**One-handed brake piston spreader**

**Who needs it and why**
Garages change pads on single-piston floating calipers several times a day. The piston must go back into its bore before the new, thicker pads fit. The mechanic often has only one hand free, because the other steadies the caliper.

**What it must do**
- Work, hold and release in one hand.
- Push with at least 1 kN from a hand effort of 300 N.
- Move a piston back 20 mm in ten movements of the hand or fewer.
- Keep pushing on the piston while the hand relaxes.
- Release with no more than 20 N from the thumb, once the load is off.
- Keep working with a film of oil on it, in brake dust, damp and road salt.

**What it must fit**
- On one side it presses on the old inner pad, which stays in over the hollow piston. The pad's face is at least 40 mm high.
- On the other side it bears on the inner faces of the caliper's two outer fingers, which stand 45 to 65 mm apart.
- The gap between pad and fingers runs from 25 to 70 mm.
- The faces that bear on pad and fingers can be replaced with ordinary spanners and sockets.

**Size and mass**
- Within 200 x 190 x 90 mm, for a tool tray.
- No more than 0.5 kg.

**Business**
- 20,000 a year.
- Works cost of €9 at most, for a shop price near €35.
- We make garage hand tools. Tooling is written off over two years' output, and each tool is assembled by hand at one bench with a small press.

**Design reasoning**

**One squeeze, two demands**

The brief wants 1 kN from a 300 N hand, and 20 mm in ten movements, so 2 mm net each time. Both come out of the same lever: what I gain in force I lose in travel.

A screw gives the force easily. But an M12 screw with a 1.75 mm pitch needs over eleven turns for 20 mm, and a second hand to stop the body turning. I choose a pistol grip with a trigger that pumps a push rod. The rod passes between the caliper's fingers. A pusher on its front end presses on the old pad, and a cross plate on the body's nose bears on the fingers from inside.

The fingers pull 56.5 mm below the trigger's pivot. The drive pin sits 12.1 mm from the pivot, and 11 mm above it when the trigger is open. That gives 300 x 56.5 / 11 = 1.54 kN, rising to 1.71 kN when closed. I estimate that friction takes about a sixth. A 16 mm crank would start at 1.16 kN, which is under 1 kN after friction. A 7 mm crank would feed only 3.3 mm, and taking up play costs 1.3 mm of that, which leaves nothing over the 2 mm needed. Mine feeds 5.7 mm over a swing of 28 degrees.

**Teeth or a smooth rod**

A toothed rod with a pawl is the obvious drive. With 3 mm teeth, a feed of 5.7 mm gains one tooth and wastes the rest, and the piston can creep back by part of a tooth. The teeth must also be cut, which the €9 doesn't like. A smooth drawn rod gripped by plates that cock on it stops anywhere, and the plates are blankings.

The trigger pushes the plates' tails 14.5 mm under the rod's axis. Each plate tilts until opposite edges of its hole bite. With a hole of 8.15 mm on the 8 mm rod and a land of 2 mm, this happens at 3.8 degrees, and the edges stand 2.5 mm apart along the rod. The grip therefore holds from a friction of 2.53 / (2 x 14.5) = 0.087, or 0.094 at the roller's highest point. An oil film may give little more, so that is to be tested. Cocking costs 1.3 mm, which leaves 4.4 mm a squeeze. A hole of 8.3 mm would leave 3.4 mm, so I pay for sizing the hole. Two plates share the bite between four edges.

The plates are 42CrMo4 at 52 HRC. The rod is the same steel, induction hardened to 48 HRC, so that the plates bite it and not the reverse. A hardened roller on the drive rivet pushes the tails, because a soft rivet wouldn't bear the line contact.

**Holding while the hand opens**

The same principle holds the rod. A lever hangs on it behind the body, and its forked top bears on a lug 15.7 mm above the axis. A rod that moves forward slips through. A rod pushed back tilts the lever harder and locks. The hole is 8.3 mm with a 1.5 mm land, so it bites at 8.2 degrees and holds from a friction of 0.086, or about 0.10 once the load has tilted it further.

I design the lock for 1.6 kN, against an estimated 1.43 kN left by the hardest 300 N squeeze. The rod then sees 1.6 kN x 15.7 mm = 25 Nm. On 8 mm that is 500 MPa in bending and 30 in compression. A 6 mm rod would see over 1,200 MPa. The lever is 3 mm thick, and I estimate about 1,400 MPa beside its hole against a yield near 1,550. Stress falls with the square of thickness, so 2.5 mm would yield.

The thumb presses the lever's lower end forward, which brings the hole nearly square to the rod. The lever also pushes a sleeve that keeps the grip plates square, so one thumb frees both grips. A light spring round the sleeve tilts the lever back.

**A body that keeps everything in line**

The body must hold a front guide, a rear guide, the pivot, the lug and the grip. Steel pressings would need separate pieces for these, joined in line at the bench. A die casting in A380 has them all, and 20,000 a year spreads the die over 40,000 tools, though its price isn't worked out yet. It has a 6 mm web with a 16 mm rim, and its die has a slide at each end of the rod's axis. Both guides are drilled in line from the front.

The trigger is cast too, with a channel between its cheeks. The body's hub is 8.6 mm thick between cheeks 9.7 mm apart. That 1.1 mm covers draft, four powder coats and the scatter of both castings, so neither face needs machining. The pivot carries up to 2.0 kN on 8.6 x 6 mm, or 39 MPa.

The cross plate is 80 mm wide and 5 mm thick, and a hollow M14 screw with a 24 mm hexagon clamps it on the nose. Clamping alone might let it turn, so two pips cast on the nose enter holes in the plate. The fingers pull it forward, so it bends over the hexagon. At worst, with the load at its tips, 0.85 kN x 28 mm on the 88 mm³ left beside the hole gives about 270 MPa, and a strong hand's 500 N makes that 450 MPa. Plain structural steel would yield, so I use C45 hardened to 30 HRC, which yields near 650 MPa. At 3.5 mm the same hand would bring 920 MPa and bend it. The screw also guides the rod, and its tip seats the return spring.

Cost settles more choices. The pusher and the rear pull disc are one pressing from one tool. The hollow screw and the rivets are cold headed. The M6 nuts are bought. The sleeve and roller are turned from free-cutting bar.

**Putting it together**

The sleeve goes into the rear wall from inside the window, then the plates go in on a dummy pin, then the roller. The trigger slides over the hub, and both rivets are set. Their shoulders take the setting force, so the cheeks stay free. The return spring goes in through the nose, followed by the cross plate and the hollow screw. Lock spring and lever go on behind. The rod, with its pull disc riveted on and a buffer spring slid over it, comes in from the rear and pushes the pin out. Nut, pusher and nut finish the front, with thread locker.

**Against the brief**

*Force and travel.* Work, hold and release take one hand: met. Drawing the rod back by its disc takes the other. Thrust is 1.54 kN before friction and an estimated 1.28 kN after it, against 1 kN; to be tested. Free travel is 4.4 mm, so 20 mm takes five squeezes. At full load the plates and the lever tilt further and each squeeze gives less, so the ten are to be tested there.

*Hold and release.* The hold is to be tested. Lever and lug are sized for 1.6 kN, with little in reserve, and only for a single load: the lever's fatigue life has still to be worked out. As the lever takes the load it tilts a few degrees more, so the rod gives back about a millimetre and some of the push is lost, perhaps most of it. How much stays depends on the spring in tool and caliper, which must be calculated before release; if it is too little, the lever has to be stiffer. The lug's ears will bed in slightly at the first full load. For release, the two springs press with at most 36 N, no more than 15.7 mm from the fulcrum. A thumb 60 mm away needs about 9 N, so the 20 N is met. While the lock still carries load the thumb needs more, which is to be tested.

*Oil, dirt and salt.* To be tested. If an oiled grip slips, its hole must be tighter or its land thinner. The rod and small steel parts are plated, or blackened and oiled, and the castings are powder coated. On a fully degreased rod the plates may wedge, so the film of oil must stay. They will also mark the rod's zinc, and salt can rust it there, so the rod needs a finish that outlasts the bite, or regular oiling in the instructions.

*Fit.* The gap is met, at 22.2 to 81.2 mm. The pusher is 35 mm across on a 40 mm pad: met. The 40 mm nose passes fingers 45 mm apart, and the plate laps fingers 65 mm apart by 7.5 mm a side: met. The bearing faces come off with a 10 mm socket, a 10 mm spanner on the nut behind and a 24 mm spanner: met. A backing nut at its standard's low limit, 4.9 mm high, leaves the stud 0.1 mm proud, and other tolerances can add to that. It then sinks into the old lining.

*Size, mass and cost.* With the trigger open and the rod fully back it is 167 x 168 x 80 mm, and a full squeeze swings the trigger's tip down to make it about 173 mm high: met. Mass is an estimated 0.46 kg, to be weighed. One-bench assembly is met: threads, two rivets and one riveted rod end. Works cost and tooling are not costed, so the €9 isn't shown; both need quotes before release.

*Weak spots.* Nothing limits the hand. At 300 N on a seized piston, the window's lower front corner may yield at its skin once. At 500 N I expect the worst corners of both castings to yield. A strong mechanic can squeeze that hard; the lock then sees 1.43 x 500 / 300 = 2.4 kN and the lever about 1,400 x 2.4 / 1.6 = 2,100 MPa, so a casting or the lever could snap in the hand. That strength is missed. Before release, frame, trigger and lever must be strengthened, within the 0.04 kg left of the 0.5 kg, to bear the strongest hand's squeeze with a margin, and proved with the cross plate by overload tests. The ribs and sections of both castings have to be worked out. A thicker lever shifts its fulcrum away from the middle of its hole, so hole, tilt and lug have to be laid out anew. The model still has all three unstrengthened.

design.py (build123d, millimetres) builds the pieces and their assembly, and ends with product, the parts list, where each made piece names the folder of its shop programs. Its other words: bodies: what moves as one, the first standing still; joins: how the copies of a body hold; joints: a tree, each at 0 in the pose drawn; holds_by: the pair that keeps a setting, or hand, or load; stops: copies that meet at the end of a range; followers: pushed along until they touch; springs: their two ends; order: each copy with the way it comes from, and how far; show: about six seconds of the product at work; stands: false if it is held, hung or bolted down; set: formed after fitting; pushed: stays until it is moved on; yearly: how many are made in a year; spec: the ratings, loads, sizes and flows of such a product; turn: leaves its place by turning.

FILE: design.py
"""One-handed brake pad spreader: a trigger drives a smooth rod through plates that cock on it."""
from functools import cache
from math import acos, atan2, cos, degrees, hypot, radians, sin, tan

from build123d import *


# Places are (x, height): x runs rearward from the frame's nose, heights count from the rod's axis.
# An outline is a row of corners (x, height, radius).
AXIS_Z = 139.4
DRAFT = 2

# Rod, nuts and discs
ROD_D, ROD_L, ROD_X = 8, 144.5, -16.5
ROD_LEAD, ROD_LEAD_L = 0.3, 1  # the cone that leads its front shoulder through the bores
ROD_BORE, BORE_LEAD = 8.2, 0.5  # in retainer and sleeve, chamfered where the rod enters
STUD_D, STUD_PITCH, STUD_L = 6, 1, 13  # ISO M6 front end, 6g after plating
RELIEF_D, RELIEF_W, ROD_CHAMFER = 4.4, 2, 0.7
SPIGOT_D, PEEN_D, PEEN_H = 6.1, 8, 1.2  # the rear end centres the pull disc and is riveted over it
NUT_AF, NUT_H = 10, 5.2  # ISO 4032 M6: full height, to reach past the thread's relief
DISC_D, DISC_T = 35, 2
DISC_HOLE = 6.2
DISH_H, DISH_FLOOR, DISH_MOUTH, DISH_R, DISH_LIP = 6, 8, 12, 5, 2  # nut and stud stay below the face

# Frame
NOSE_D, NOSE_T, NOSE_CONE = 40, 4.5, 6
BOSS_D, BOSS_END = 21.5, 18.5
WALL_FRONT, WALL_REAR, WALL_BOSS_D = 49.3, 54, 20.5
WALL_BORE, SEAT_D, SEAT_DEPTH = 11, 13.8, 1.2  # the sleeve's bore and the lock spring's seat
POCKET_UP, POCKET_H, POCKET_W, POCKET_DEPTH = 11.8, 4.6, 9, 14  # cores out the wall over the boss, behind the plate
RIM_W, RIM_R, WEB_R, ROOT_R = 16, 1, 0.8, 1.5
WEB_T, PAD_T = 6, 7  # the web, and its thicker part under the window
HUB_D, HUB_T = 12, 8.6  # carries the pivot and guides the trigger's cheeks
WINDOW_TOP, WINDOW_FLOOR, STEP_TOP, RIM_TOP, RIB_UNDER, WINDOW_R = 13, -19, -9, 16.5, 10, 2.5
CROWN = 28.5  # the top rib has a 4 mm flat here for the gate
NIB_TOP, NIB_UNDER, NIB_R = -14.5, -18.3, 1.8
LUG_W, LUG_R, EAR_R = 15, 6, 1.5  # across its ears, the crown that the fork rocks on, and the ears' roots
MARK_D, MARK_DEPTH = 3.4, 0.5
MARKS = {RIM_W: [(9, 13.5), (41.5, 14.8), (52.5, -16.4), (62, -52)], LUG_W: [(64.4, 12.2)], WEB_T: [(9, -17), (25, -25.5)]}

# Rivets and trigger
PIVOT, DRIVE = (35, -25.5), (40, -14.5)
RIVET_HOLE, RIVET_D, NECK_R = 6, 5.94, 0.5
STEM_HOLE, STEM_D = 4.5, 4.44  # beyond the rivet's shoulder, in the far cheek
HEAD_D, HEAD_H, HEAD_LAND = 10, 2.5, 0.3
TAIL_D, TAIL_H, TAIL_R, HOLLOW_D, HOLLOW_DEPTH = 6.5, 1, 0.7, 2.8, 0.8  # rolled tail
ROLLER_D, ROLLER_BORE, ROLLER_L = 8, 6.1, 9.3  # hardened, on the drive rivet
TRIGGER_W, FINGER_R, TRIGGER_EDGE_R = 17, 5, 1.5
CHANNEL_W, CHANNEL_DRAFT, CHANNEL_R = 10, 1.5, 1.2  # width under the pivot; it opens to the rear
SIDE_PLAY = 1.1  # of the cheeks on the hub, bare: the seats' draft takes 0.1, four coats 0.28 and the castings' scatter up to 0.65
CHEEK_GAP, SEAT_DRAFT = HUB_T + SIDE_PLAY, 0.5  # between the cheeks' seats round the rivets
SQUEEZE = 28  # a buttress on the web stops the trigger over 4 mm clear of the grip, so that the hand isn't nipped

# Reaction plate and retainer
PLATE_T, PLATE_R = 5, 2
PLATE_W = 80  # spans the caliper's fingers
PLATE_TOP, PLATE_UNDER = 11, -27  # at its ends
KEY_UP, KEY_OUT, KEY_D, KEY_H, KEY_HOLE = -5, 15.5, 4, 2, 4.5  # two pips on the nose keep the plate from turning
HEX_AF, HEX_H, HEX_LAND, HEX_TURN = 24, 4, 0.2, 9
THREAD_D, THREAD_PITCH, SHANK_L = 14, 1.5, 20.5  # ISO M14 x 1.5
PLATE_HOLE, NECK_D, NECK_W, TIP_CHAMFER = 14.5, 12.9, 2.5, 1

# Grip plates and sleeve
GRIP_T, GRIP_W, GRIP_TOP, GRIP_SHOULDER, GRIP_TAIL, GRIP_R = 3, 17, 9.5, -6.5, -17.5, 1.5
TAIL_W, TAIL_ROOT, TAIL_ROOT_R = 8, -7, 3  # the tail's root clears the cheeks' tops, so that only the roller pushes it
GRIP_HOLE, GRIP_LAND = 8.15, 2  # countersunk behind: it grips from a friction of 0.09 and lets go up to 0.31
SLEEVE_D, SLEEVE_L = 10.8, 23
SLEEVE_LEAD = 0.3  # leads its rear end through the lock spring
COLLAR_D, COLLAR_AT, COLLAR_L, COLLAR_CHAMFER = 13.5, 4, 7, 0.8

# Lock lever
LEVER_T = 3
LEVER_W, LEVER_TILT, RELEASE = 20, 8.2, 6
LEVER_TOP, LEVER_KNEE, THUMB_L, THUMB_ANGLE, THUMB_R, BEND_R = 17.5, 39, 19.5, 37, 7, 6
FORK_W, FULCRUM_UP = WEB_T + 2.2, 15.5
FORK_ROOT, NOTCH_TOP, NOTCH_PLAY = 11.5, 12.2, 0.5  # the fork's root lies in a notch under the rib, which stops it from riding forward
NOTCH_RISE, LUG_KNEE = 1.5, 0.4  # the notch's roof climbs rearward and the lug falls away under the fulcrum, so that only the ears take the lever's load
LEVER_HOLE, LEVER_LAND = 8.3, 1.5  # countersunk behind: at the lever's tilt it holds from a friction of 0.086

# What follows from these
CRANK = (DRIVE[0] - PIVOT[0], DRIVE[1] - PIVOT[1])
GRIP_REAR = DRIVE[0] - ROLLER_D / 2
GRIP_FRONT = GRIP_REAR - 2 * GRIP_T
STEP_X = DRIVE[0] + ROLLER_D / 2
SHOULDER = (TRIGGER_W + CHEEK_GAP) / 2  # of a rivet, under its head
SPRING_SEAT = SHANK_L - PLATE_T
LOCK_SEAT = WALL_REAR - SEAT_DEPTH
ROD_END = ROD_X + ROD_L
LEAN = tan(radians(LEVER_TILT))
LEVER_FRONT = GRIP_REAR + SLEEVE_L + (SLEEVE_D / 2 - SLEEVE_LEAD) * LEAN  # its faces and the middle of its land, on the rod's axis
LEVER_X, LEVER_REAR = (LEVER_FRONT + depth / cos(radians(LEVER_TILT)) for depth in (LEVER_LAND / 2, LEVER_T))
ON_LEVER = Location((LEVER_X, 0), LEVER_TILT) * Pos(-LEVER_LAND / 2, 0)
FULCRUM = (ON_LEVER * Pos(LEVER_T, FULCRUM_UP)).position
LUG_X = FULCRUM.X - FORK_W / 2 * tan(radians(DRAFT))
RELEASED = Location(FULCRUM, LEVER_TILT - RELEASE) * Pos(-LEVER_T, -FULCRUM.Y)  # the front face of the pressed lever
NIB_X = (RELEASED * Pos(0, NIB_UNDER + NIB_R)).position.X
NOTCH_X = (RELEASED * Pos(-NOTCH_PLAY, RIB_UNDER)).position.X

# Springs: outside diameter, wire, active coils, free length, fitted length
RETURN_SPRING = (11, 1.1, 4, 20, GRIP_FRONT - SPRING_SEAT)
LOCK_D = 13.2
LOCK_SPRING = (LOCK_D, 0.8, 1.5, 11, LEVER_FRONT - LOCK_D / 2 * LEAN - LOCK_SEAT)
BUFFER_SPRING = (10.4, 1, 3.5, 13, 13)  # slides freely on the rod, and is squeezed only at the end of the travel

# The trigger's outlines count from its pivot.
SPUR, FINGERS, TIP = (-35.5, -16.5), (-40.5, -56.5), (-58.3, -100)
LIP, UNDER_LIP = (-14, -10), (-14.8, -16)  # the front wall's top end, which pushes the buttress into the frame
TRIGGER = [(-11, -1, 40), (-21, -12.5, 20), (*SPUR, 0), (-26.5, -25.5, 11), (*FINGERS, 90), (-45, -93, 13), (*TIP, 0),
           (TIP[0], -106.3, 3), (-39.5, -100.5, 26), (-14.5, -29.5, 30), (12.5, -7.5, 32), (12.5, 17, 7), (0.7, 17, 7)]
CHANNEL = [(-5, 25, 0), (-23, -3.7, 3), (*LIP, 1.5), (*UNDER_LIP, 1.5), (-29, -18, 1.5), (-22.8, -25.5, 9), (-37, -57, 86), (-41.5, -95, 16),
           (-65, -107.5, 1.5), (40, -115, 0), (40, 25, 0)]
SEATS = [(-10, -8), (14, -6), (14, 19), (-10, 19)]  # they grow out of the channel's draft
BUTTRESS_ROOT, BUTTRESS_TIP = (Vector(PIVOT) + (Vector(LIP) + (Vector(UNDER_LIP) - Vector(LIP)) * k).rotate(Axis.Z, SQUEEZE) for k in (-0.7, 1.2))

# The frame: a wide rim over the window and down the back of the grip, on a thin web that also forms the top rib.
RIM = [(3, RIM_TOP, 0), (3, 0, 0), (BOSS_END, 0, 0), (BOSS_END, WINDOW_TOP, 1.5), (WALL_FRONT, WINDOW_TOP, 9), (WALL_FRONT, -40, 18),
       (59.5, -50.5, 2), (48.7, -60, 14), (56.5, -122, 45), (50.3, -138.5, 1.5), (54.3, -140, 2), (60.8, -121, 45), (53.5, -56, 9),
       (72, -56.5, 2), (WALL_REAR, -38.3, 16), (WALL_REAR, NIB_UNDER, 1.5), (NIB_X, NIB_UNDER, NIB_R), (NIB_X, NIB_TOP, NIB_R),
       (WALL_REAR, NIB_TOP, 1.5), (WALL_REAR, RIM_TOP, 13)]
WEB = [(0.5, 19.5, 1), (0.5, -16, 1), (14, -29.5, 40), (BUTTRESS_ROOT.X, BUTTRESS_ROOT.Y, 6), (BUTTRESS_TIP.X, BUTTRESS_TIP.Y, 1.5),
       (38.9, -38, 2.5), (51.5, -134, 1), (54.5, -134, 1), (58.7, -121, 45), (51.3, -61, 9), (62, -51, 2),
       (52, -39, 9), (52, 4, 9), (54.5, RIB_UNDER, 2.5), (NOTCH_X, RIB_UNDER, 1), (NOTCH_X, NOTCH_TOP, 1.3), (64.6, NOTCH_TOP + NOTCH_RISE, 1),
       (64.6, 15.5, 1), (53.5, CROWN, 24), (32.5, CROWN, 21), (16.5, 19.5, 25)]
# The step at the window's rear stops the roller when the trigger is open.
WINDOW = [(BOSS_END - 2, 15, 0), (BOSS_END - 2, -5, 0), (BOSS_END, -7, 0), (BOSS_END, WINDOW_FLOOR, WINDOW_R), (STEP_X, WINDOW_FLOOR, 3),
          (STEP_X, STEP_TOP, 1.5), (51, STEP_TOP, 0), (51, 14, 9)]
PAD = [(21, WINDOW_FLOOR - 0.3, 1.2), (21, -22, 1.2), (28, -22, 1), (28, -32.5, 5), (41, -32.5, 4), (44, -29, 4), (52, -29, 0),
       (52, STEP_TOP - 0.3, 0), (STEP_X + 0.3, STEP_TOP - 0.3, 1.5), (STEP_X + 0.3, WINDOW_FLOOR - 0.3, 3)]
NOSE = [(0, 0, 0), (NOSE_T + NOSE_D / 2 * tan(radians(NOSE_CONE)), 0, 0), (NOSE_T, NOSE_D / 2, ROOT_R), (0, NOSE_D / 2, 0)]
LUG = [(LUG_X, FULCRUM.Y - LUG_KNEE, LUG_R), (63, 8.6, 1.5), (68, 11, 2), (64, 18.6, 2.5), (LUG_X, 18.6, 1.3)]

PLATE = [(PLATE_W / 2, PLATE_UNDER, PLATE_R), (PLATE_W / 2, PLATE_TOP, PLATE_R), (0, 19.5, 180),
         (-PLATE_W / 2, PLATE_TOP, PLATE_R), (-PLATE_W / 2, PLATE_UNDER, PLATE_R), (0, -14.5, 120)]
GRIP_SIDE = [(TAIL_W / 2, GRIP_TAIL, GRIP_R), (TAIL_W / 2, TAIL_ROOT, TAIL_ROOT_R), (GRIP_W / 2, GRIP_SHOULDER, GRIP_R),
             (GRIP_W / 2, GRIP_TOP, GRIP_R)]
GRIP = [(side * x, y, radius) for side in (1, -1) for x, y, radius in GRIP_SIDE[::side]]
DISH_INSET = DISC_T * tan(atan2(DISH_H, DISH_MOUTH - DISH_FLOOR) / 2)
DISH_OUTSIDE = [(0, 0, 0), (DISH_FLOOR, 0, DISH_R), (DISH_MOUTH, DISH_H, DISH_LIP)]
DISH_INSIDE = [(0, DISC_T, 0), (DISH_FLOOR - DISH_INSET, DISC_T, DISH_R - DISC_T), (DISH_MOUTH - DISH_INSET, DISH_H + DISC_T, DISH_LIP + DISC_T)]


def outline(corners):
    """A sketch through corners, each rounded by its own radius."""
    with BuildSketch() as sketch:
        Polygon(*[corner[:2] for corner in corners], align=None)
        for x, y, radius in corners:
            if radius:
                fillet(sketch.vertices().sort_by_distance((x, y))[0], radius)
    return sketch.sketch


def slab(sketch, width, edge=0, lean=DRAFT):
    """One die half's share of a drafted wall, with its top edge rounded."""
    with BuildPart() as part:
        extrude(sketch, width / 2)
        draft(part.faces().sort_by(Axis.Z)[1:-1], Plane.XY, lean)
        if edge:
            fillet(part.faces().sort_by(Axis.Z)[-1].edges(), edge)
    return part.part


def boss(start, end, diameter):
    """Half a barrel round the rod, with drafted ends."""
    with BuildPart() as part:
        with BuildSketch(Pos((start + end) / 2, 0)):
            Rectangle(end - start, 2 * diameter)
        extrude(amount=diameter, taper=DRAFT)
        Cylinder(diameter / 2, 2 * end + 2, rotation=(0, 90, 0), mode=Mode.INTERSECT)
    return part.part


@cache
def frame_casting():
    """The frame's outside, as the two die halves form it, parted on z = 0."""
    with BuildPart() as part:
        add(slab(outline(WEB), WEB_T, WEB_R))
        add(slab(outline(WINDOW), RIM_W, lean=-DRAFT), mode=Mode.SUBTRACT)
        add(slab(outline(RIM), RIM_W, RIM_R))
        add(slab(outline(LUG), LUG_W, WEB_R))
        roots = part.edges().filter_by_position(Axis.Z, WEB_T / 2 - 0.01, WEB_T / 2 + 0.01)
        fillet([roots.sort_by_distance(place)[0] for place in ((WALL_REAR, -90), (PIVOT[0], RIM_TOP))], ROOT_R)  # along the grip and the top rib
        fillet(roots.sort_by_distance(FULCRUM)[0], EAR_R)
        add(slab(outline(PAD), PAD_T))
        with BuildSketch():
            with Locations(PIVOT):
                Circle(HUB_D / 2)
        extrude(amount=HUB_T / 2, taper=DRAFT)
        add(boss(2, BOSS_END, BOSS_D))
        add(boss(WALL_FRONT, WALL_REAR, WALL_BOSS_D))
        mirror(about=Plane.XY)
        revolve(outline(NOSE), Axis.X)
        back = part.faces().filter_by(GeomType.CONE).filter_by_position(Axis.X, NOSE_T, NOSE_T + 2).sort_by(SortBy.AREA)[-2:]
        fillet(back.edges().filter_by(lambda edge: not (edge.geom_type == GeomType.CIRCLE and edge.radius > BOSS_D / 2 + 1)), RIM_R)
        for width, places in MARKS.items():  # ejector marks
            with BuildSketch(Plane.XY.offset(width / 2 - MARK_DEPTH)):
                with Locations(*places):
                    Circle(MARK_D / 2)
            extrude(amount=MARK_DEPTH, mode=Mode.SUBTRACT)
    return part.part


def nose_pocket():
    with BuildPart() as part:
        with BuildSketch(Plane.YZ):
            with Locations((POCKET_UP, 0)):
                RectangleRounded(POCKET_H, POCKET_W, 2)
        extrude(amount=POCKET_DEPTH)
        draft(part.faces().sort_by(Axis.X)[1:-1], Plane.YZ, DRAFT)
        fillet(part.faces().sort_by(Axis.X)[-1].edges(), 1)
    return part.part


def make_frame():
    with BuildPart() as part:
        add(frame_casting())
        add(nose_pocket(), mode=Mode.SUBTRACT)
        with Locations(*[Pos(0, KEY_UP, side) * Rot(0, -90, 0) for side in (KEY_OUT, -KEY_OUT)]):
            Cone(KEY_D / 2, KEY_D / 2 - KEY_H * tan(radians(DRAFT)), KEY_H, align=(Align.CENTER, Align.CENTER, Align.MIN))
        with BuildSketch(Plane.YZ):
            Circle(THREAD_D / 2)
        extrude(amount=BOSS_END + 1, mode=Mode.SUBTRACT)
        with BuildSketch(Plane.YZ.offset(WALL_FRONT - 1)):
            Circle(WALL_BORE / 2)
        extrude(amount=WALL_REAR - WALL_FRONT + 2, mode=Mode.SUBTRACT)
        with BuildSketch(Plane.YZ.offset(LOCK_SEAT)):
            Circle(SEAT_D / 2)
        extrude(amount=SEAT_DEPTH + 1, mode=Mode.SUBTRACT)
        with Locations(PIVOT):
            Hole(RIVET_HOLE / 2)
    return part.part


@cache
def trigger_outside():
    with BuildPart() as part:
        add(slab(outline(TRIGGER), TRIGGER_W))
        fillet(part.faces().sort_by(Axis.Z)[-1].edges().sort_by_distance(FINGERS)[0], FINGER_R)
        raised = part.edges().filter_by(lambda edge: edge.center().Z > 0.5)
        rear = part.faces().filter_by(Plane.XY).sort_by(Axis.Z)[-1].edges().sort_by(Axis.X)[-1]
        fillet([rear, *(raised.sort_by_distance((*corner, 1))[0] for corner in (SPUR, TIP))], TRIGGER_EDGE_R)
        mirror(about=Plane.XY)
    return part.part


@cache
def trigger_channel():
    """The room between the cheeks and along the back of the trigger, which a slide forms."""
    side = Plane(Pos(0, 0, CHANNEL_W / 2) * Rot(0, -CHANNEL_DRAFT, 0))
    with BuildPart() as part:
        extrude(outline(CHANNEL), TRIGGER_W)
        split(bisect_by=side, keep=Keep.BOTTOM)
        fillet(part.faces().sort_by(SortBy.AREA)[-1].edges(), CHANNEL_R)
        with BuildSketch(Pos(0, 0, CHEEK_GAP / 2) * Rot(0, -SEAT_DRAFT, 0)):
            Polygon(*SEATS, align=None)
        extrude(amount=TRIGGER_W, mode=Mode.SUBTRACT)
        mirror(about=Plane.XY)
    return part.part


def make_trigger():
    with BuildPart() as part:
        add(trigger_outside())
        add(trigger_channel(), mode=Mode.SUBTRACT)
        with Locations(Pos(0, 0, TRIGGER_W / 2), Pos(*CRANK, TRIGGER_W / 2)):
            CounterSinkHole(RIVET_HOLE / 2, RIVET_HOLE / 2 + NECK_R, depth=TRIGGER_W / 2, counter_sink_angle=90)
            Hole(STEM_HOLE / 2)
    return part.part


def make_rivet():
    """As set: the head lies on z = 0, and the far cheek is clamped between the shoulder and the rolled tail."""
    end, floor = -TRIGGER_W - TAIL_H, HOLLOW_DEPTH - TRIGGER_W
    with BuildPart() as part:
        with BuildSketch(Plane.XZ) as section:
            with BuildLine():
                TangentArc((0, HEAD_H), (HEAD_D / 2, HEAD_LAND), tangent=(1, 0))
                Polyline((HEAD_D / 2, HEAD_LAND), (HEAD_D / 2, 0), (RIVET_D / 2, 0), (RIVET_D / 2, -SHOULDER), (STEM_D / 2, -SHOULDER),
                         (STEM_D / 2, -TRIGGER_W), (TAIL_D / 2, -TRIGGER_W), (TAIL_D / 2, end), (HOLLOW_D / 2, end), (HOLLOW_D / 2, floor),
                         (0, floor), (0, HEAD_H))
            make_face()
            fillet(section.vertices().group_by(Axis.Y)[0], TAIL_R)
            for corner in ((RIVET_D / 2, 0), (HOLLOW_D / 2, floor)):
                fillet(section.vertices().sort_by_distance(corner)[0], NECK_R)
        revolve(axis=Axis.Z)
    return part.part


def make_roller():
    """Rolls on the rear grip plate's tail, so that the soft rivet takes no line contact."""
    with BuildPart() as part:
        Cylinder(ROLLER_D / 2, ROLLER_L)
        Hole(ROLLER_BORE / 2)
    return part.part


def make_rod():
    """Along z, from the front shoulder; the rear end as riveted."""
    with BuildPart() as part:
        with BuildSketch(Plane.XZ):
            Polygon((0, 0), (ROD_D / 2 - ROD_LEAD, 0), (ROD_D / 2, ROD_LEAD_L), (ROD_D / 2, ROD_L), (0, ROD_L), align=None)
        revolve(axis=Axis.Z)
        for start, diameter, length in ((0, RELIEF_D, -RELIEF_W), (-RELIEF_W, STUD_D, RELIEF_W - STUD_L),
                                        (ROD_L, SPIGOT_D, DISC_T), (ROD_L + DISC_T, PEEN_D, PEEN_H)):
            with BuildSketch(Plane.XY.offset(start)):
                Circle(diameter / 2)
            extrude(amount=length)
        ends = part.edges().filter_by(GeomType.CIRCLE).sort_by(Axis.Z)
        chamfer([ends[0], ends[-1]], ROD_CHAMFER)
    return part.part


def make_disc():
    """The dish's floor lies on z = 0."""
    rim = [(DISC_D / 2, DISH_H, 0), (DISC_D / 2, DISH_H + DISC_T, 0)]
    with BuildPart() as part:
        revolve(Plane.XZ * outline(DISH_OUTSIDE + rim + DISH_INSIDE[::-1]), Axis.Z)
        Hole(DISC_HOLE / 2)
    return part.part


def hexagon(across, height, both):
    """A hexagon on z = 0, its corners turned off at 30 degrees on top, or on both faces."""
    flat, out = across / 2 - HEX_LAND, 0.6 * across
    drop = (out - flat) * tan(radians(30))
    with BuildPart() as part:
        with BuildSketch(Plane.XZ):
            Polygon((0, 0), (flat, 0), (out, drop if both else 0), (out, height - drop), (flat, height), (0, height), align=None)
        revolve(axis=Axis.Z)
        with BuildSketch():
            RegularPolygon(across / 2, 6, major_radius=False)
        extrude(amount=height, mode=Mode.INTERSECT)
    return part.part


def make_nut():
    with BuildPart() as part:
        add(hexagon(NUT_AF, NUT_H, both=True))
        Hole(STUD_D / 2)
    return part.part

def make_retainer():
    """A hollow screw: the head bears on z = 0, the bore guides the rod and the tip seats the return spring."""
    with BuildPart() as part:
        add(hexagon(HEX_AF, HEX_H, both=False))
        with BuildSketch():
            Circle(NECK_D / 2)
        extrude(amount=-NECK_W)
        fillet(part.edges().filter_by(GeomType.CIRCLE).group_by(Axis.Z)[1], NECK_R)
        with BuildSketch(Plane.XY.offset(-NECK_W)):
            Circle(THREAD_D / 2)
        extrude(amount=NECK_W - SHANK_L)
        chamfer(part.edges().sort_by(Axis.Z)[0], TIP_CHAMFER)
        with Locations(Plane.YX.offset(SHANK_L)):
            CounterSinkHole(ROD_BORE / 2, ROD_BORE / 2 + BORE_LEAD, counter_sink_angle=90)
    return part.part


def make_reaction_plate():
    """Arched like a brake pad, to lie behind the caliper's fingers."""
    with BuildPart() as part:
        extrude(outline(PLATE), PLATE_T)
        Hole(PLATE_HOLE / 2)
        with Locations((KEY_OUT, KEY_UP), (-KEY_OUT, KEY_UP)):
            Hole(KEY_HOLE / 2)
    return part.part


def make_grip_plate():
    """A push on the tail cocks it, and the hole's edges bite the rod."""
    with BuildPart() as part:
        extrude(outline(GRIP), GRIP_T)
        with Locations((0, 0, GRIP_T)):
            CounterSinkHole(GRIP_HOLE / 2, GRIP_HOLE / 2 + GRIP_T - GRIP_LAND, counter_sink_angle=90)
    return part.part

def make_sleeve():
    """Guides the rod in the rear wall, and lets the lever hold the grip plates square."""
    with BuildPart() as part:
        with BuildSketch(Plane.XY.offset(COLLAR_AT)):
            Circle(COLLAR_D / 2)
        extrude(amount=COLLAR_L)
        chamfer(part.edges().filter_by(GeomType.CIRCLE), COLLAR_CHAMFER)
        with BuildSketch():
            Circle(SLEEVE_D / 2)
        extrude(amount=SLEEVE_L)
        chamfer(part.edges().sort_by(Axis.Z)[-1], SLEEVE_LEAD)
        with Locations((0, 0, SLEEVE_L)):
            CounterSinkHole(ROD_BORE / 2, ROD_BORE / 2 + BORE_LEAD, counter_sink_angle=90)
    return part.part


def make_lock_lever():
    """Its front face lies on z = 0 with the hole at the origin; the fork points to +y."""
    thumb = Vector(-cos(radians(THUMB_ANGLE)), sin(radians(THUMB_ANGLE)))
    knee = Vector(-LEVER_KNEE, LEVER_T / 2)
    with BuildPart() as part:
        with BuildSketch(Plane.YZ):
            with BuildLine():
                FilletPolyline((LEVER_TOP, LEVER_T / 2), knee, knee + thumb * THUMB_L, radius=BEND_R + LEVER_T / 2)
            trace(line_width=LEVER_T)
        extrude(amount=LEVER_W / 2, both=True)
        across = part.edges().filter_by(lambda edge: abs(edge.length - LEVER_T) < 0.01)
        fillet(across.group_by(Axis.Y)[0], THUMB_R)
        with BuildSketch(Pos(0, LEVER_TOP)):
            RectangleRounded(FORK_W, 2 * (LEVER_TOP - FORK_ROOT), LEVER_T / 2)
        extrude(amount=LEVER_T, mode=Mode.SUBTRACT)
        fillet(part.edges().filter_by(Axis.Z).group_by(Axis.Y)[-1].sort_by(Axis.X)[::3], LEVER_T / 2)
        with Locations((0, 0, LEVER_T)):
            CounterSinkHole(LEVER_HOLE / 2, LEVER_HOLE / 2 + LEVER_T - LEVER_LAND, counter_sink_angle=90)
    return part.part


def coil(outer, wire, coils, free, fitted):
    with BuildPart() as part:
        with BuildSketch():
            Circle(outer / 2)
            Circle(outer / 2 - wire, mode=Mode.SUBTRACT)
        extrude(amount=fitted)
    return part.part


def make_return_spring():
    return coil(*RETURN_SPRING)


def make_lock_spring():
    return coil(*LOCK_SPRING)


def make_buffer_spring():
    return coil(*BUFFER_SPRING)


def at(x, height=0, y=0):
    return [x, y, AXIS_Z + height]


def rearward(x):
    """On the rod's axis, with the piece's z to the rear and its y up."""
    return Location(Plane(at(x), x_dir=(0, 1, 0), z_dir=(1, 0, 0)))


def forward(x):
    return rearward(x) * Rot(0, 180, 0)


def sideways(x, height, y=0):
    return Location(at(x, height, y), (90, 0, 0))


if __name__ == "__main__":
    rivet, grip_plate, disc, nut = make_rivet(), make_grip_plate(), make_disc(), make_nut()
    assembly = Compound(children=[
        sideways(0, 0) * make_frame(),  # Frame-1
        sideways(*PIVOT) * make_trigger(),  # Trigger-1
        sideways(*PIVOT, -TRIGGER_W / 2) * rivet,  # Rivet-1
        sideways(*DRIVE, -TRIGGER_W / 2) * rivet,  # Rivet-2
        sideways(*DRIVE) * make_roller(),  # Roller-1
        forward(0) * make_reaction_plate(),  # Reaction plate-1
        forward(-PLATE_T) * Rot(0, 0, -HEX_TURN) * make_retainer(),  # Retainer-1
        rearward(SPRING_SEAT) * make_return_spring(),  # Return spring-1
        rearward(GRIP_FRONT) * grip_plate,  # Grip plate-1
        rearward(GRIP_FRONT + GRIP_T) * grip_plate,  # Grip plate-2
        rearward(GRIP_REAR) * make_sleeve(),  # Sleeve-1
        rearward(LOCK_SEAT) * make_lock_spring(),  # Lock spring-1
        rearward(LEVER_X) * Rot(-LEVER_TILT, 0, 0) * Pos(0, 0, -LEVER_LAND / 2) * make_lock_lever(),  # Lock lever-1
        rearward(ROD_X) * make_rod(),  # Rod-1
        forward(ROD_END) * make_buffer_spring(),  # Buffer spring-1
        forward(ROD_X) * nut,  # Nut-1
        forward(ROD_X - NUT_H) * disc,  # Disc-1
        forward(ROD_X - NUT_H - DISC_T) * nut,  # Nut-2
        rearward(ROD_END) * disc,  # Disc-2
    ])

COAT = "#5a7379 paint"  # a powder coat
STROKE_BACK = -PLATE_T - HEX_H - ROD_X
STROKE_OUT = ROD_END - BUFFER_SPRING[4] - (LEVER_REAR + BUFFER_SPRING[0] / 2 * LEAN)
FEED = CRANK[0] - Vector(CRANK).rotate(Axis.Z, SQUEEZE).X  # of the drive rivet
HAND, THRUST, HOLD = 300, 1200, 1600  # newtons: a hand at mid-grip, the rating at the pusher, and the most that this hand leaves on the lock
BITE = degrees(acos(ROD_D / hypot(GRIP_HOLE, GRIP_LAND)) - atan2(GRIP_LAND, GRIP_HOLE))  # each grip plate cocks so far, then carries the rod
ADVANCE = FEED - radians(BITE) * (SLEEVE_D / 2 - DRIVE[1])  # of the rod, for one squeeze
FRONT, REAR, NEAR, FAR = [-1, 0, 0], [1, 0, 0], [0, -1, 0], [0, 1, 0]

product = {
    "name": "Brake pad spreader",
    "yearly": 20000,
    "stands": False,
    "pieces": {
        "Frame": {"folder": "frame", "material": "aluminium A380", "finish": COAT,
                  "threads": [{"male": False, "d": THREAD_D, "pitch": THREAD_PITCH, "from": [0, 0, 0], "to": [BOSS_END, 0, 0]}]},
        "Trigger": {"folder": "trigger", "material": "aluminium A380", "finish": COAT},
        "Rivet": {"folder": "rivet", "material": "cold-heading steel C10C", "finish": "nickel", "set": True},
        "Roller": {"folder": "roller", "material": "free-cutting steel 11SMnPb30", "finish": "blackened steel"},
        "Reaction plate": {"folder": "reaction_plate", "material": "steel C45", "finish": "black paint"},
        "Retainer": {"folder": "retainer", "material": "cold-heading steel C10C", "finish": "zinc steel",
                     "threads": [{"male": True, "d": THREAD_D, "pitch": THREAD_PITCH, "from": [0, 0, -NECK_W], "to": [0, 0, -SHANK_L]}]},
        "Rod": {"folder": "rod", "material": "alloy steel 42CrMo4", "finish": "zinc steel", "set": True,
                "threads": [{"male": True, "d": STUD_D, "pitch": STUD_PITCH, "from": [0, 0, -RELIEF_W], "to": [0, 0, -STUD_L]}]},
        "Grip plate": {"folder": "grip_plate", "material": "alloy steel 42CrMo4", "finish": "blackened steel"},
        "Sleeve": {"folder": "sleeve", "material": "free-cutting steel 11SMnPb30", "finish": "blackened steel"},
        "Lock lever": {"folder": "lock_lever", "material": "alloy steel 42CrMo4", "finish": "blackened steel"},
        "Disc": {"folder": "disc", "material": "structural steel S355", "finish": "black paint"},  # its cold-forming grade, S355MC
        "Return spring": {"folder": "return_spring", "material": "spring steel", "finish": "blackened steel"},
        "Lock spring": {"folder": "lock_spring", "material": "spring steel", "finish": "zinc steel"},
        "Buffer spring": {"folder": "buffer_spring", "material": "spring steel", "finish": "zinc steel"},
        "Nut": {"bought": "ISO4032 M6", "finish": "zinc steel"},
    },
    "bodies": {
        "frame": ["Frame-1", "Reaction plate-1", "Retainer-1"],
        "trigger": ["Trigger-1", "Rivet-1", "Rivet-2", "Roller-1"],  # the roller also turns on its rivet
        "front plate": ["Grip plate-1"],
        "rear plate": ["Grip plate-2"],
        "sleeve": ["Sleeve-1"],
        "lever": ["Lock lever-1"],
        "rod": ["Rod-1", "Disc-1", "Disc-2", "Nut-1", "Nut-2", "Buffer spring-1"],  # the spring is captive between pull disc and lever
    },
    "joins": [
        # The rivets' shoulders take the setting force, so that the cheeks stay free of hub and roller
        ["Rivet-1", "Trigger-1", "stake"], ["Rivet-2", "Trigger-1", "stake"],
        ["Rod-1", "Disc-2", "stake"],
        # These are screwed tight, and the glue is thread locker
        ["Retainer-1", "Frame-1", "glue"], ["Nut-2", "Rod-1", "glue"],
    ],
    "joints": [
        # The return spring opens the trigger again, through the grip plates and the roller
        {"name": "squeeze", "type": "hinge", "on": "frame", "moves": "trigger", "at": at(*PIVOT), "axis": NEAR, "range": [0, SQUEEZE], "holds_by": "hand"},
        # The lever has no pin: it hangs on the rod, its fork rocks on the lug, and the lock spring returns it
        {"name": "release", "type": "hinge", "on": "frame", "moves": "lever", "at": at(FULCRUM.X, FULCRUM.Y), "axis": FAR, "range": [0, RELEASE],
         "holds_by": "hand"},
        # The sleeve floats between plates and lever, and has its whole range only while the trigger is closed
        {"name": "sleeve", "type": "slide", "on": "frame", "moves": "sleeve", "at": at(WALL_FRONT), "axis": FRONT, "range": [0, FEED]},
        # The plates ride on the rod; the roller cocks them, and the return spring squares them on the sleeve
        *[{"name": f"{which} grip", "type": "turn-slide", "on": "frame", "moves": f"{which} plate", "at": at(x + GRIP_LAND / 2), "axis": FRONT,
           "about": FAR, "range": {"slide": [0, FEED], "turn": [0, BITE]}} for which, x in (("rear", GRIP_FRONT + GRIP_T), ("front", GRIP_FRONT))],
        # The cocked plates carry the rod forward, ADVANCE a squeeze; it goes back only while the lever is pressed
        {"name": "rod", "type": "slide", "on": "frame", "moves": "rod", "at": at(0), "axis": FRONT, "range": [-STROKE_BACK, STROKE_OUT],
         "holds_by": ["Lock lever-1", "Rod-1"]},
    ],
    "stops": [
        {"joint": "squeeze", "at": 0, "between": ["Roller-1", "Frame-1"]},
        {"joint": "squeeze", "at": SQUEEZE, "between": ["Trigger-1", "Frame-1"]},
        {"joint": "release", "at": 0, "between": ["Lock lever-1", "Rod-1"]},
        {"joint": "release", "at": RELEASE, "between": ["Lock lever-1", "Frame-1"]},
        {"joint": "front grip.turn", "at": BITE, "between": ["Grip plate-1", "Rod-1"]},
        {"joint": "rear grip.turn", "at": BITE, "between": ["Grip plate-2", "Rod-1"]},
        {"joint": "rod", "at": -STROKE_BACK, "between": ["Nut-1", "Retainer-1"]},
        # A soft stop: the spring gives and lets the lock off
        {"joint": "rod", "at": STROKE_OUT, "between": ["Buffer spring-1", "Lock lever-1"]},
    ],
    "followers": [
        # The lever pushes the sleeve forward, and the return spring pushes it back through both plates
        {"joint": "sleeve", "between": ["Sleeve-1", "Lock lever-1"], "pushed": True},
        {"joint": "rear grip.slide", "between": ["Grip plate-2", "Roller-1", "Sleeve-1"], "toward": -1},
        {"joint": "front grip.slide", "between": ["Grip plate-1", "Grip plate-2"], "toward": -1},
    ],
    "springs": [
        {"copy": "Return spring-1", "from": ["frame", at(SPRING_SEAT)], "to": ["front plate", at(GRIP_FRONT)]},
        {"copy": "Lock spring-1", "from": ["frame", at(LOCK_SEAT)], "to": ["lever", at(LOCK_SEAT + LOCK_SPRING[4])]},
    ],
    # Plates, springs and lever are kept in line by a dummy pin, which the rod pushes out while the lever is pressed
    "order": [
        {"put": ["Frame-1"]},
        {"put": ["Sleeve-1"], "path": [[-12, 0, 0], [0, -30, 0]]},
        {"put": ["Grip plate-2"], "from": NEAR, "travel": 30},
        {"put": ["Grip plate-1"], "from": NEAR, "travel": 30},
        {"put": ["Roller-1"], "from": NEAR, "travel": 30},
        {"put": ["Trigger-1"], "from": [-0.5, 0, -1], "travel": 60},
        {"put": ["Rivet-1", "Rivet-2"], "from": NEAR, "travel": 30},
        {"put": ["Return spring-1"], "from": FRONT, "travel": 40},
        {"put": ["Reaction plate-1"], "from": FRONT, "travel": 20},
        {"put": ["Retainer-1"], "from": FRONT, "travel": 30},
        {"put": ["Lock spring-1"], "from": REAR, "travel": 25},
        {"put": ["Lock lever-1"], "path": [[10 * LEAN, 0, -10], [30, 0, 0]]},
        {"group": "rod", "steps": [
            {"put": ["Rod-1"]},
            {"put": ["Disc-2"], "from": REAR, "travel": 20},
            {"put": ["Buffer spring-1"], "from": FRONT, "travel": 165}]},
        {"put": ["@rod"], "from": REAR, "travel": 110},
        {"put": ["Nut-1"], "from": FRONT, "travel": 20},
        {"put": ["Disc-1"], "from": FRONT, "travel": 20},
        {"put": ["Nut-2"], "from": FRONT, "travel": 20},
    ],
    "spec": {
        "size": [166, 80, 168],
        # The rod does the work: it goes with the plates, less the travel that cocks them
        "work": [{"drive": "squeeze", "by": "hand", "out": "front grip.slide", "travel": FEED, "newtons": THRUST}],
        "loads": [{"on": "Trigger-1", "newtons": HAND, "way": REAR, "at": at(PIVOT[0] + FINGERS[0], PIVOT[1] + FINGERS[1])},
                  {"on": "Disc-1", "newtons": HOLD, "way": REAR}],
    },
    # Cocking the plates is the first part of each squeeze
    "show": [
        *[step for n in (1, 2, 3) for step in (
            {"move": {"rear grip.turn": BITE, "front grip.turn": BITE}, "seconds": 0.1},
            {"move": {"squeeze": SQUEEZE, "rod": n * ADVANCE}, "seconds": 0.7},
            {"move": {"squeeze": 0, "rear grip.turn": 0, "front grip.turn": 0}, "seconds": 0.5})],
        {"move": {"release": RELEASE}, "seconds": 0.5},
        {"move": {"rod": -STROKE_BACK}, "seconds": 0.9},
        {"move": {"rod": 0}, "seconds": 0.4},
        {"move": {"release": 0}, "seconds": 0.4},
    ],
}
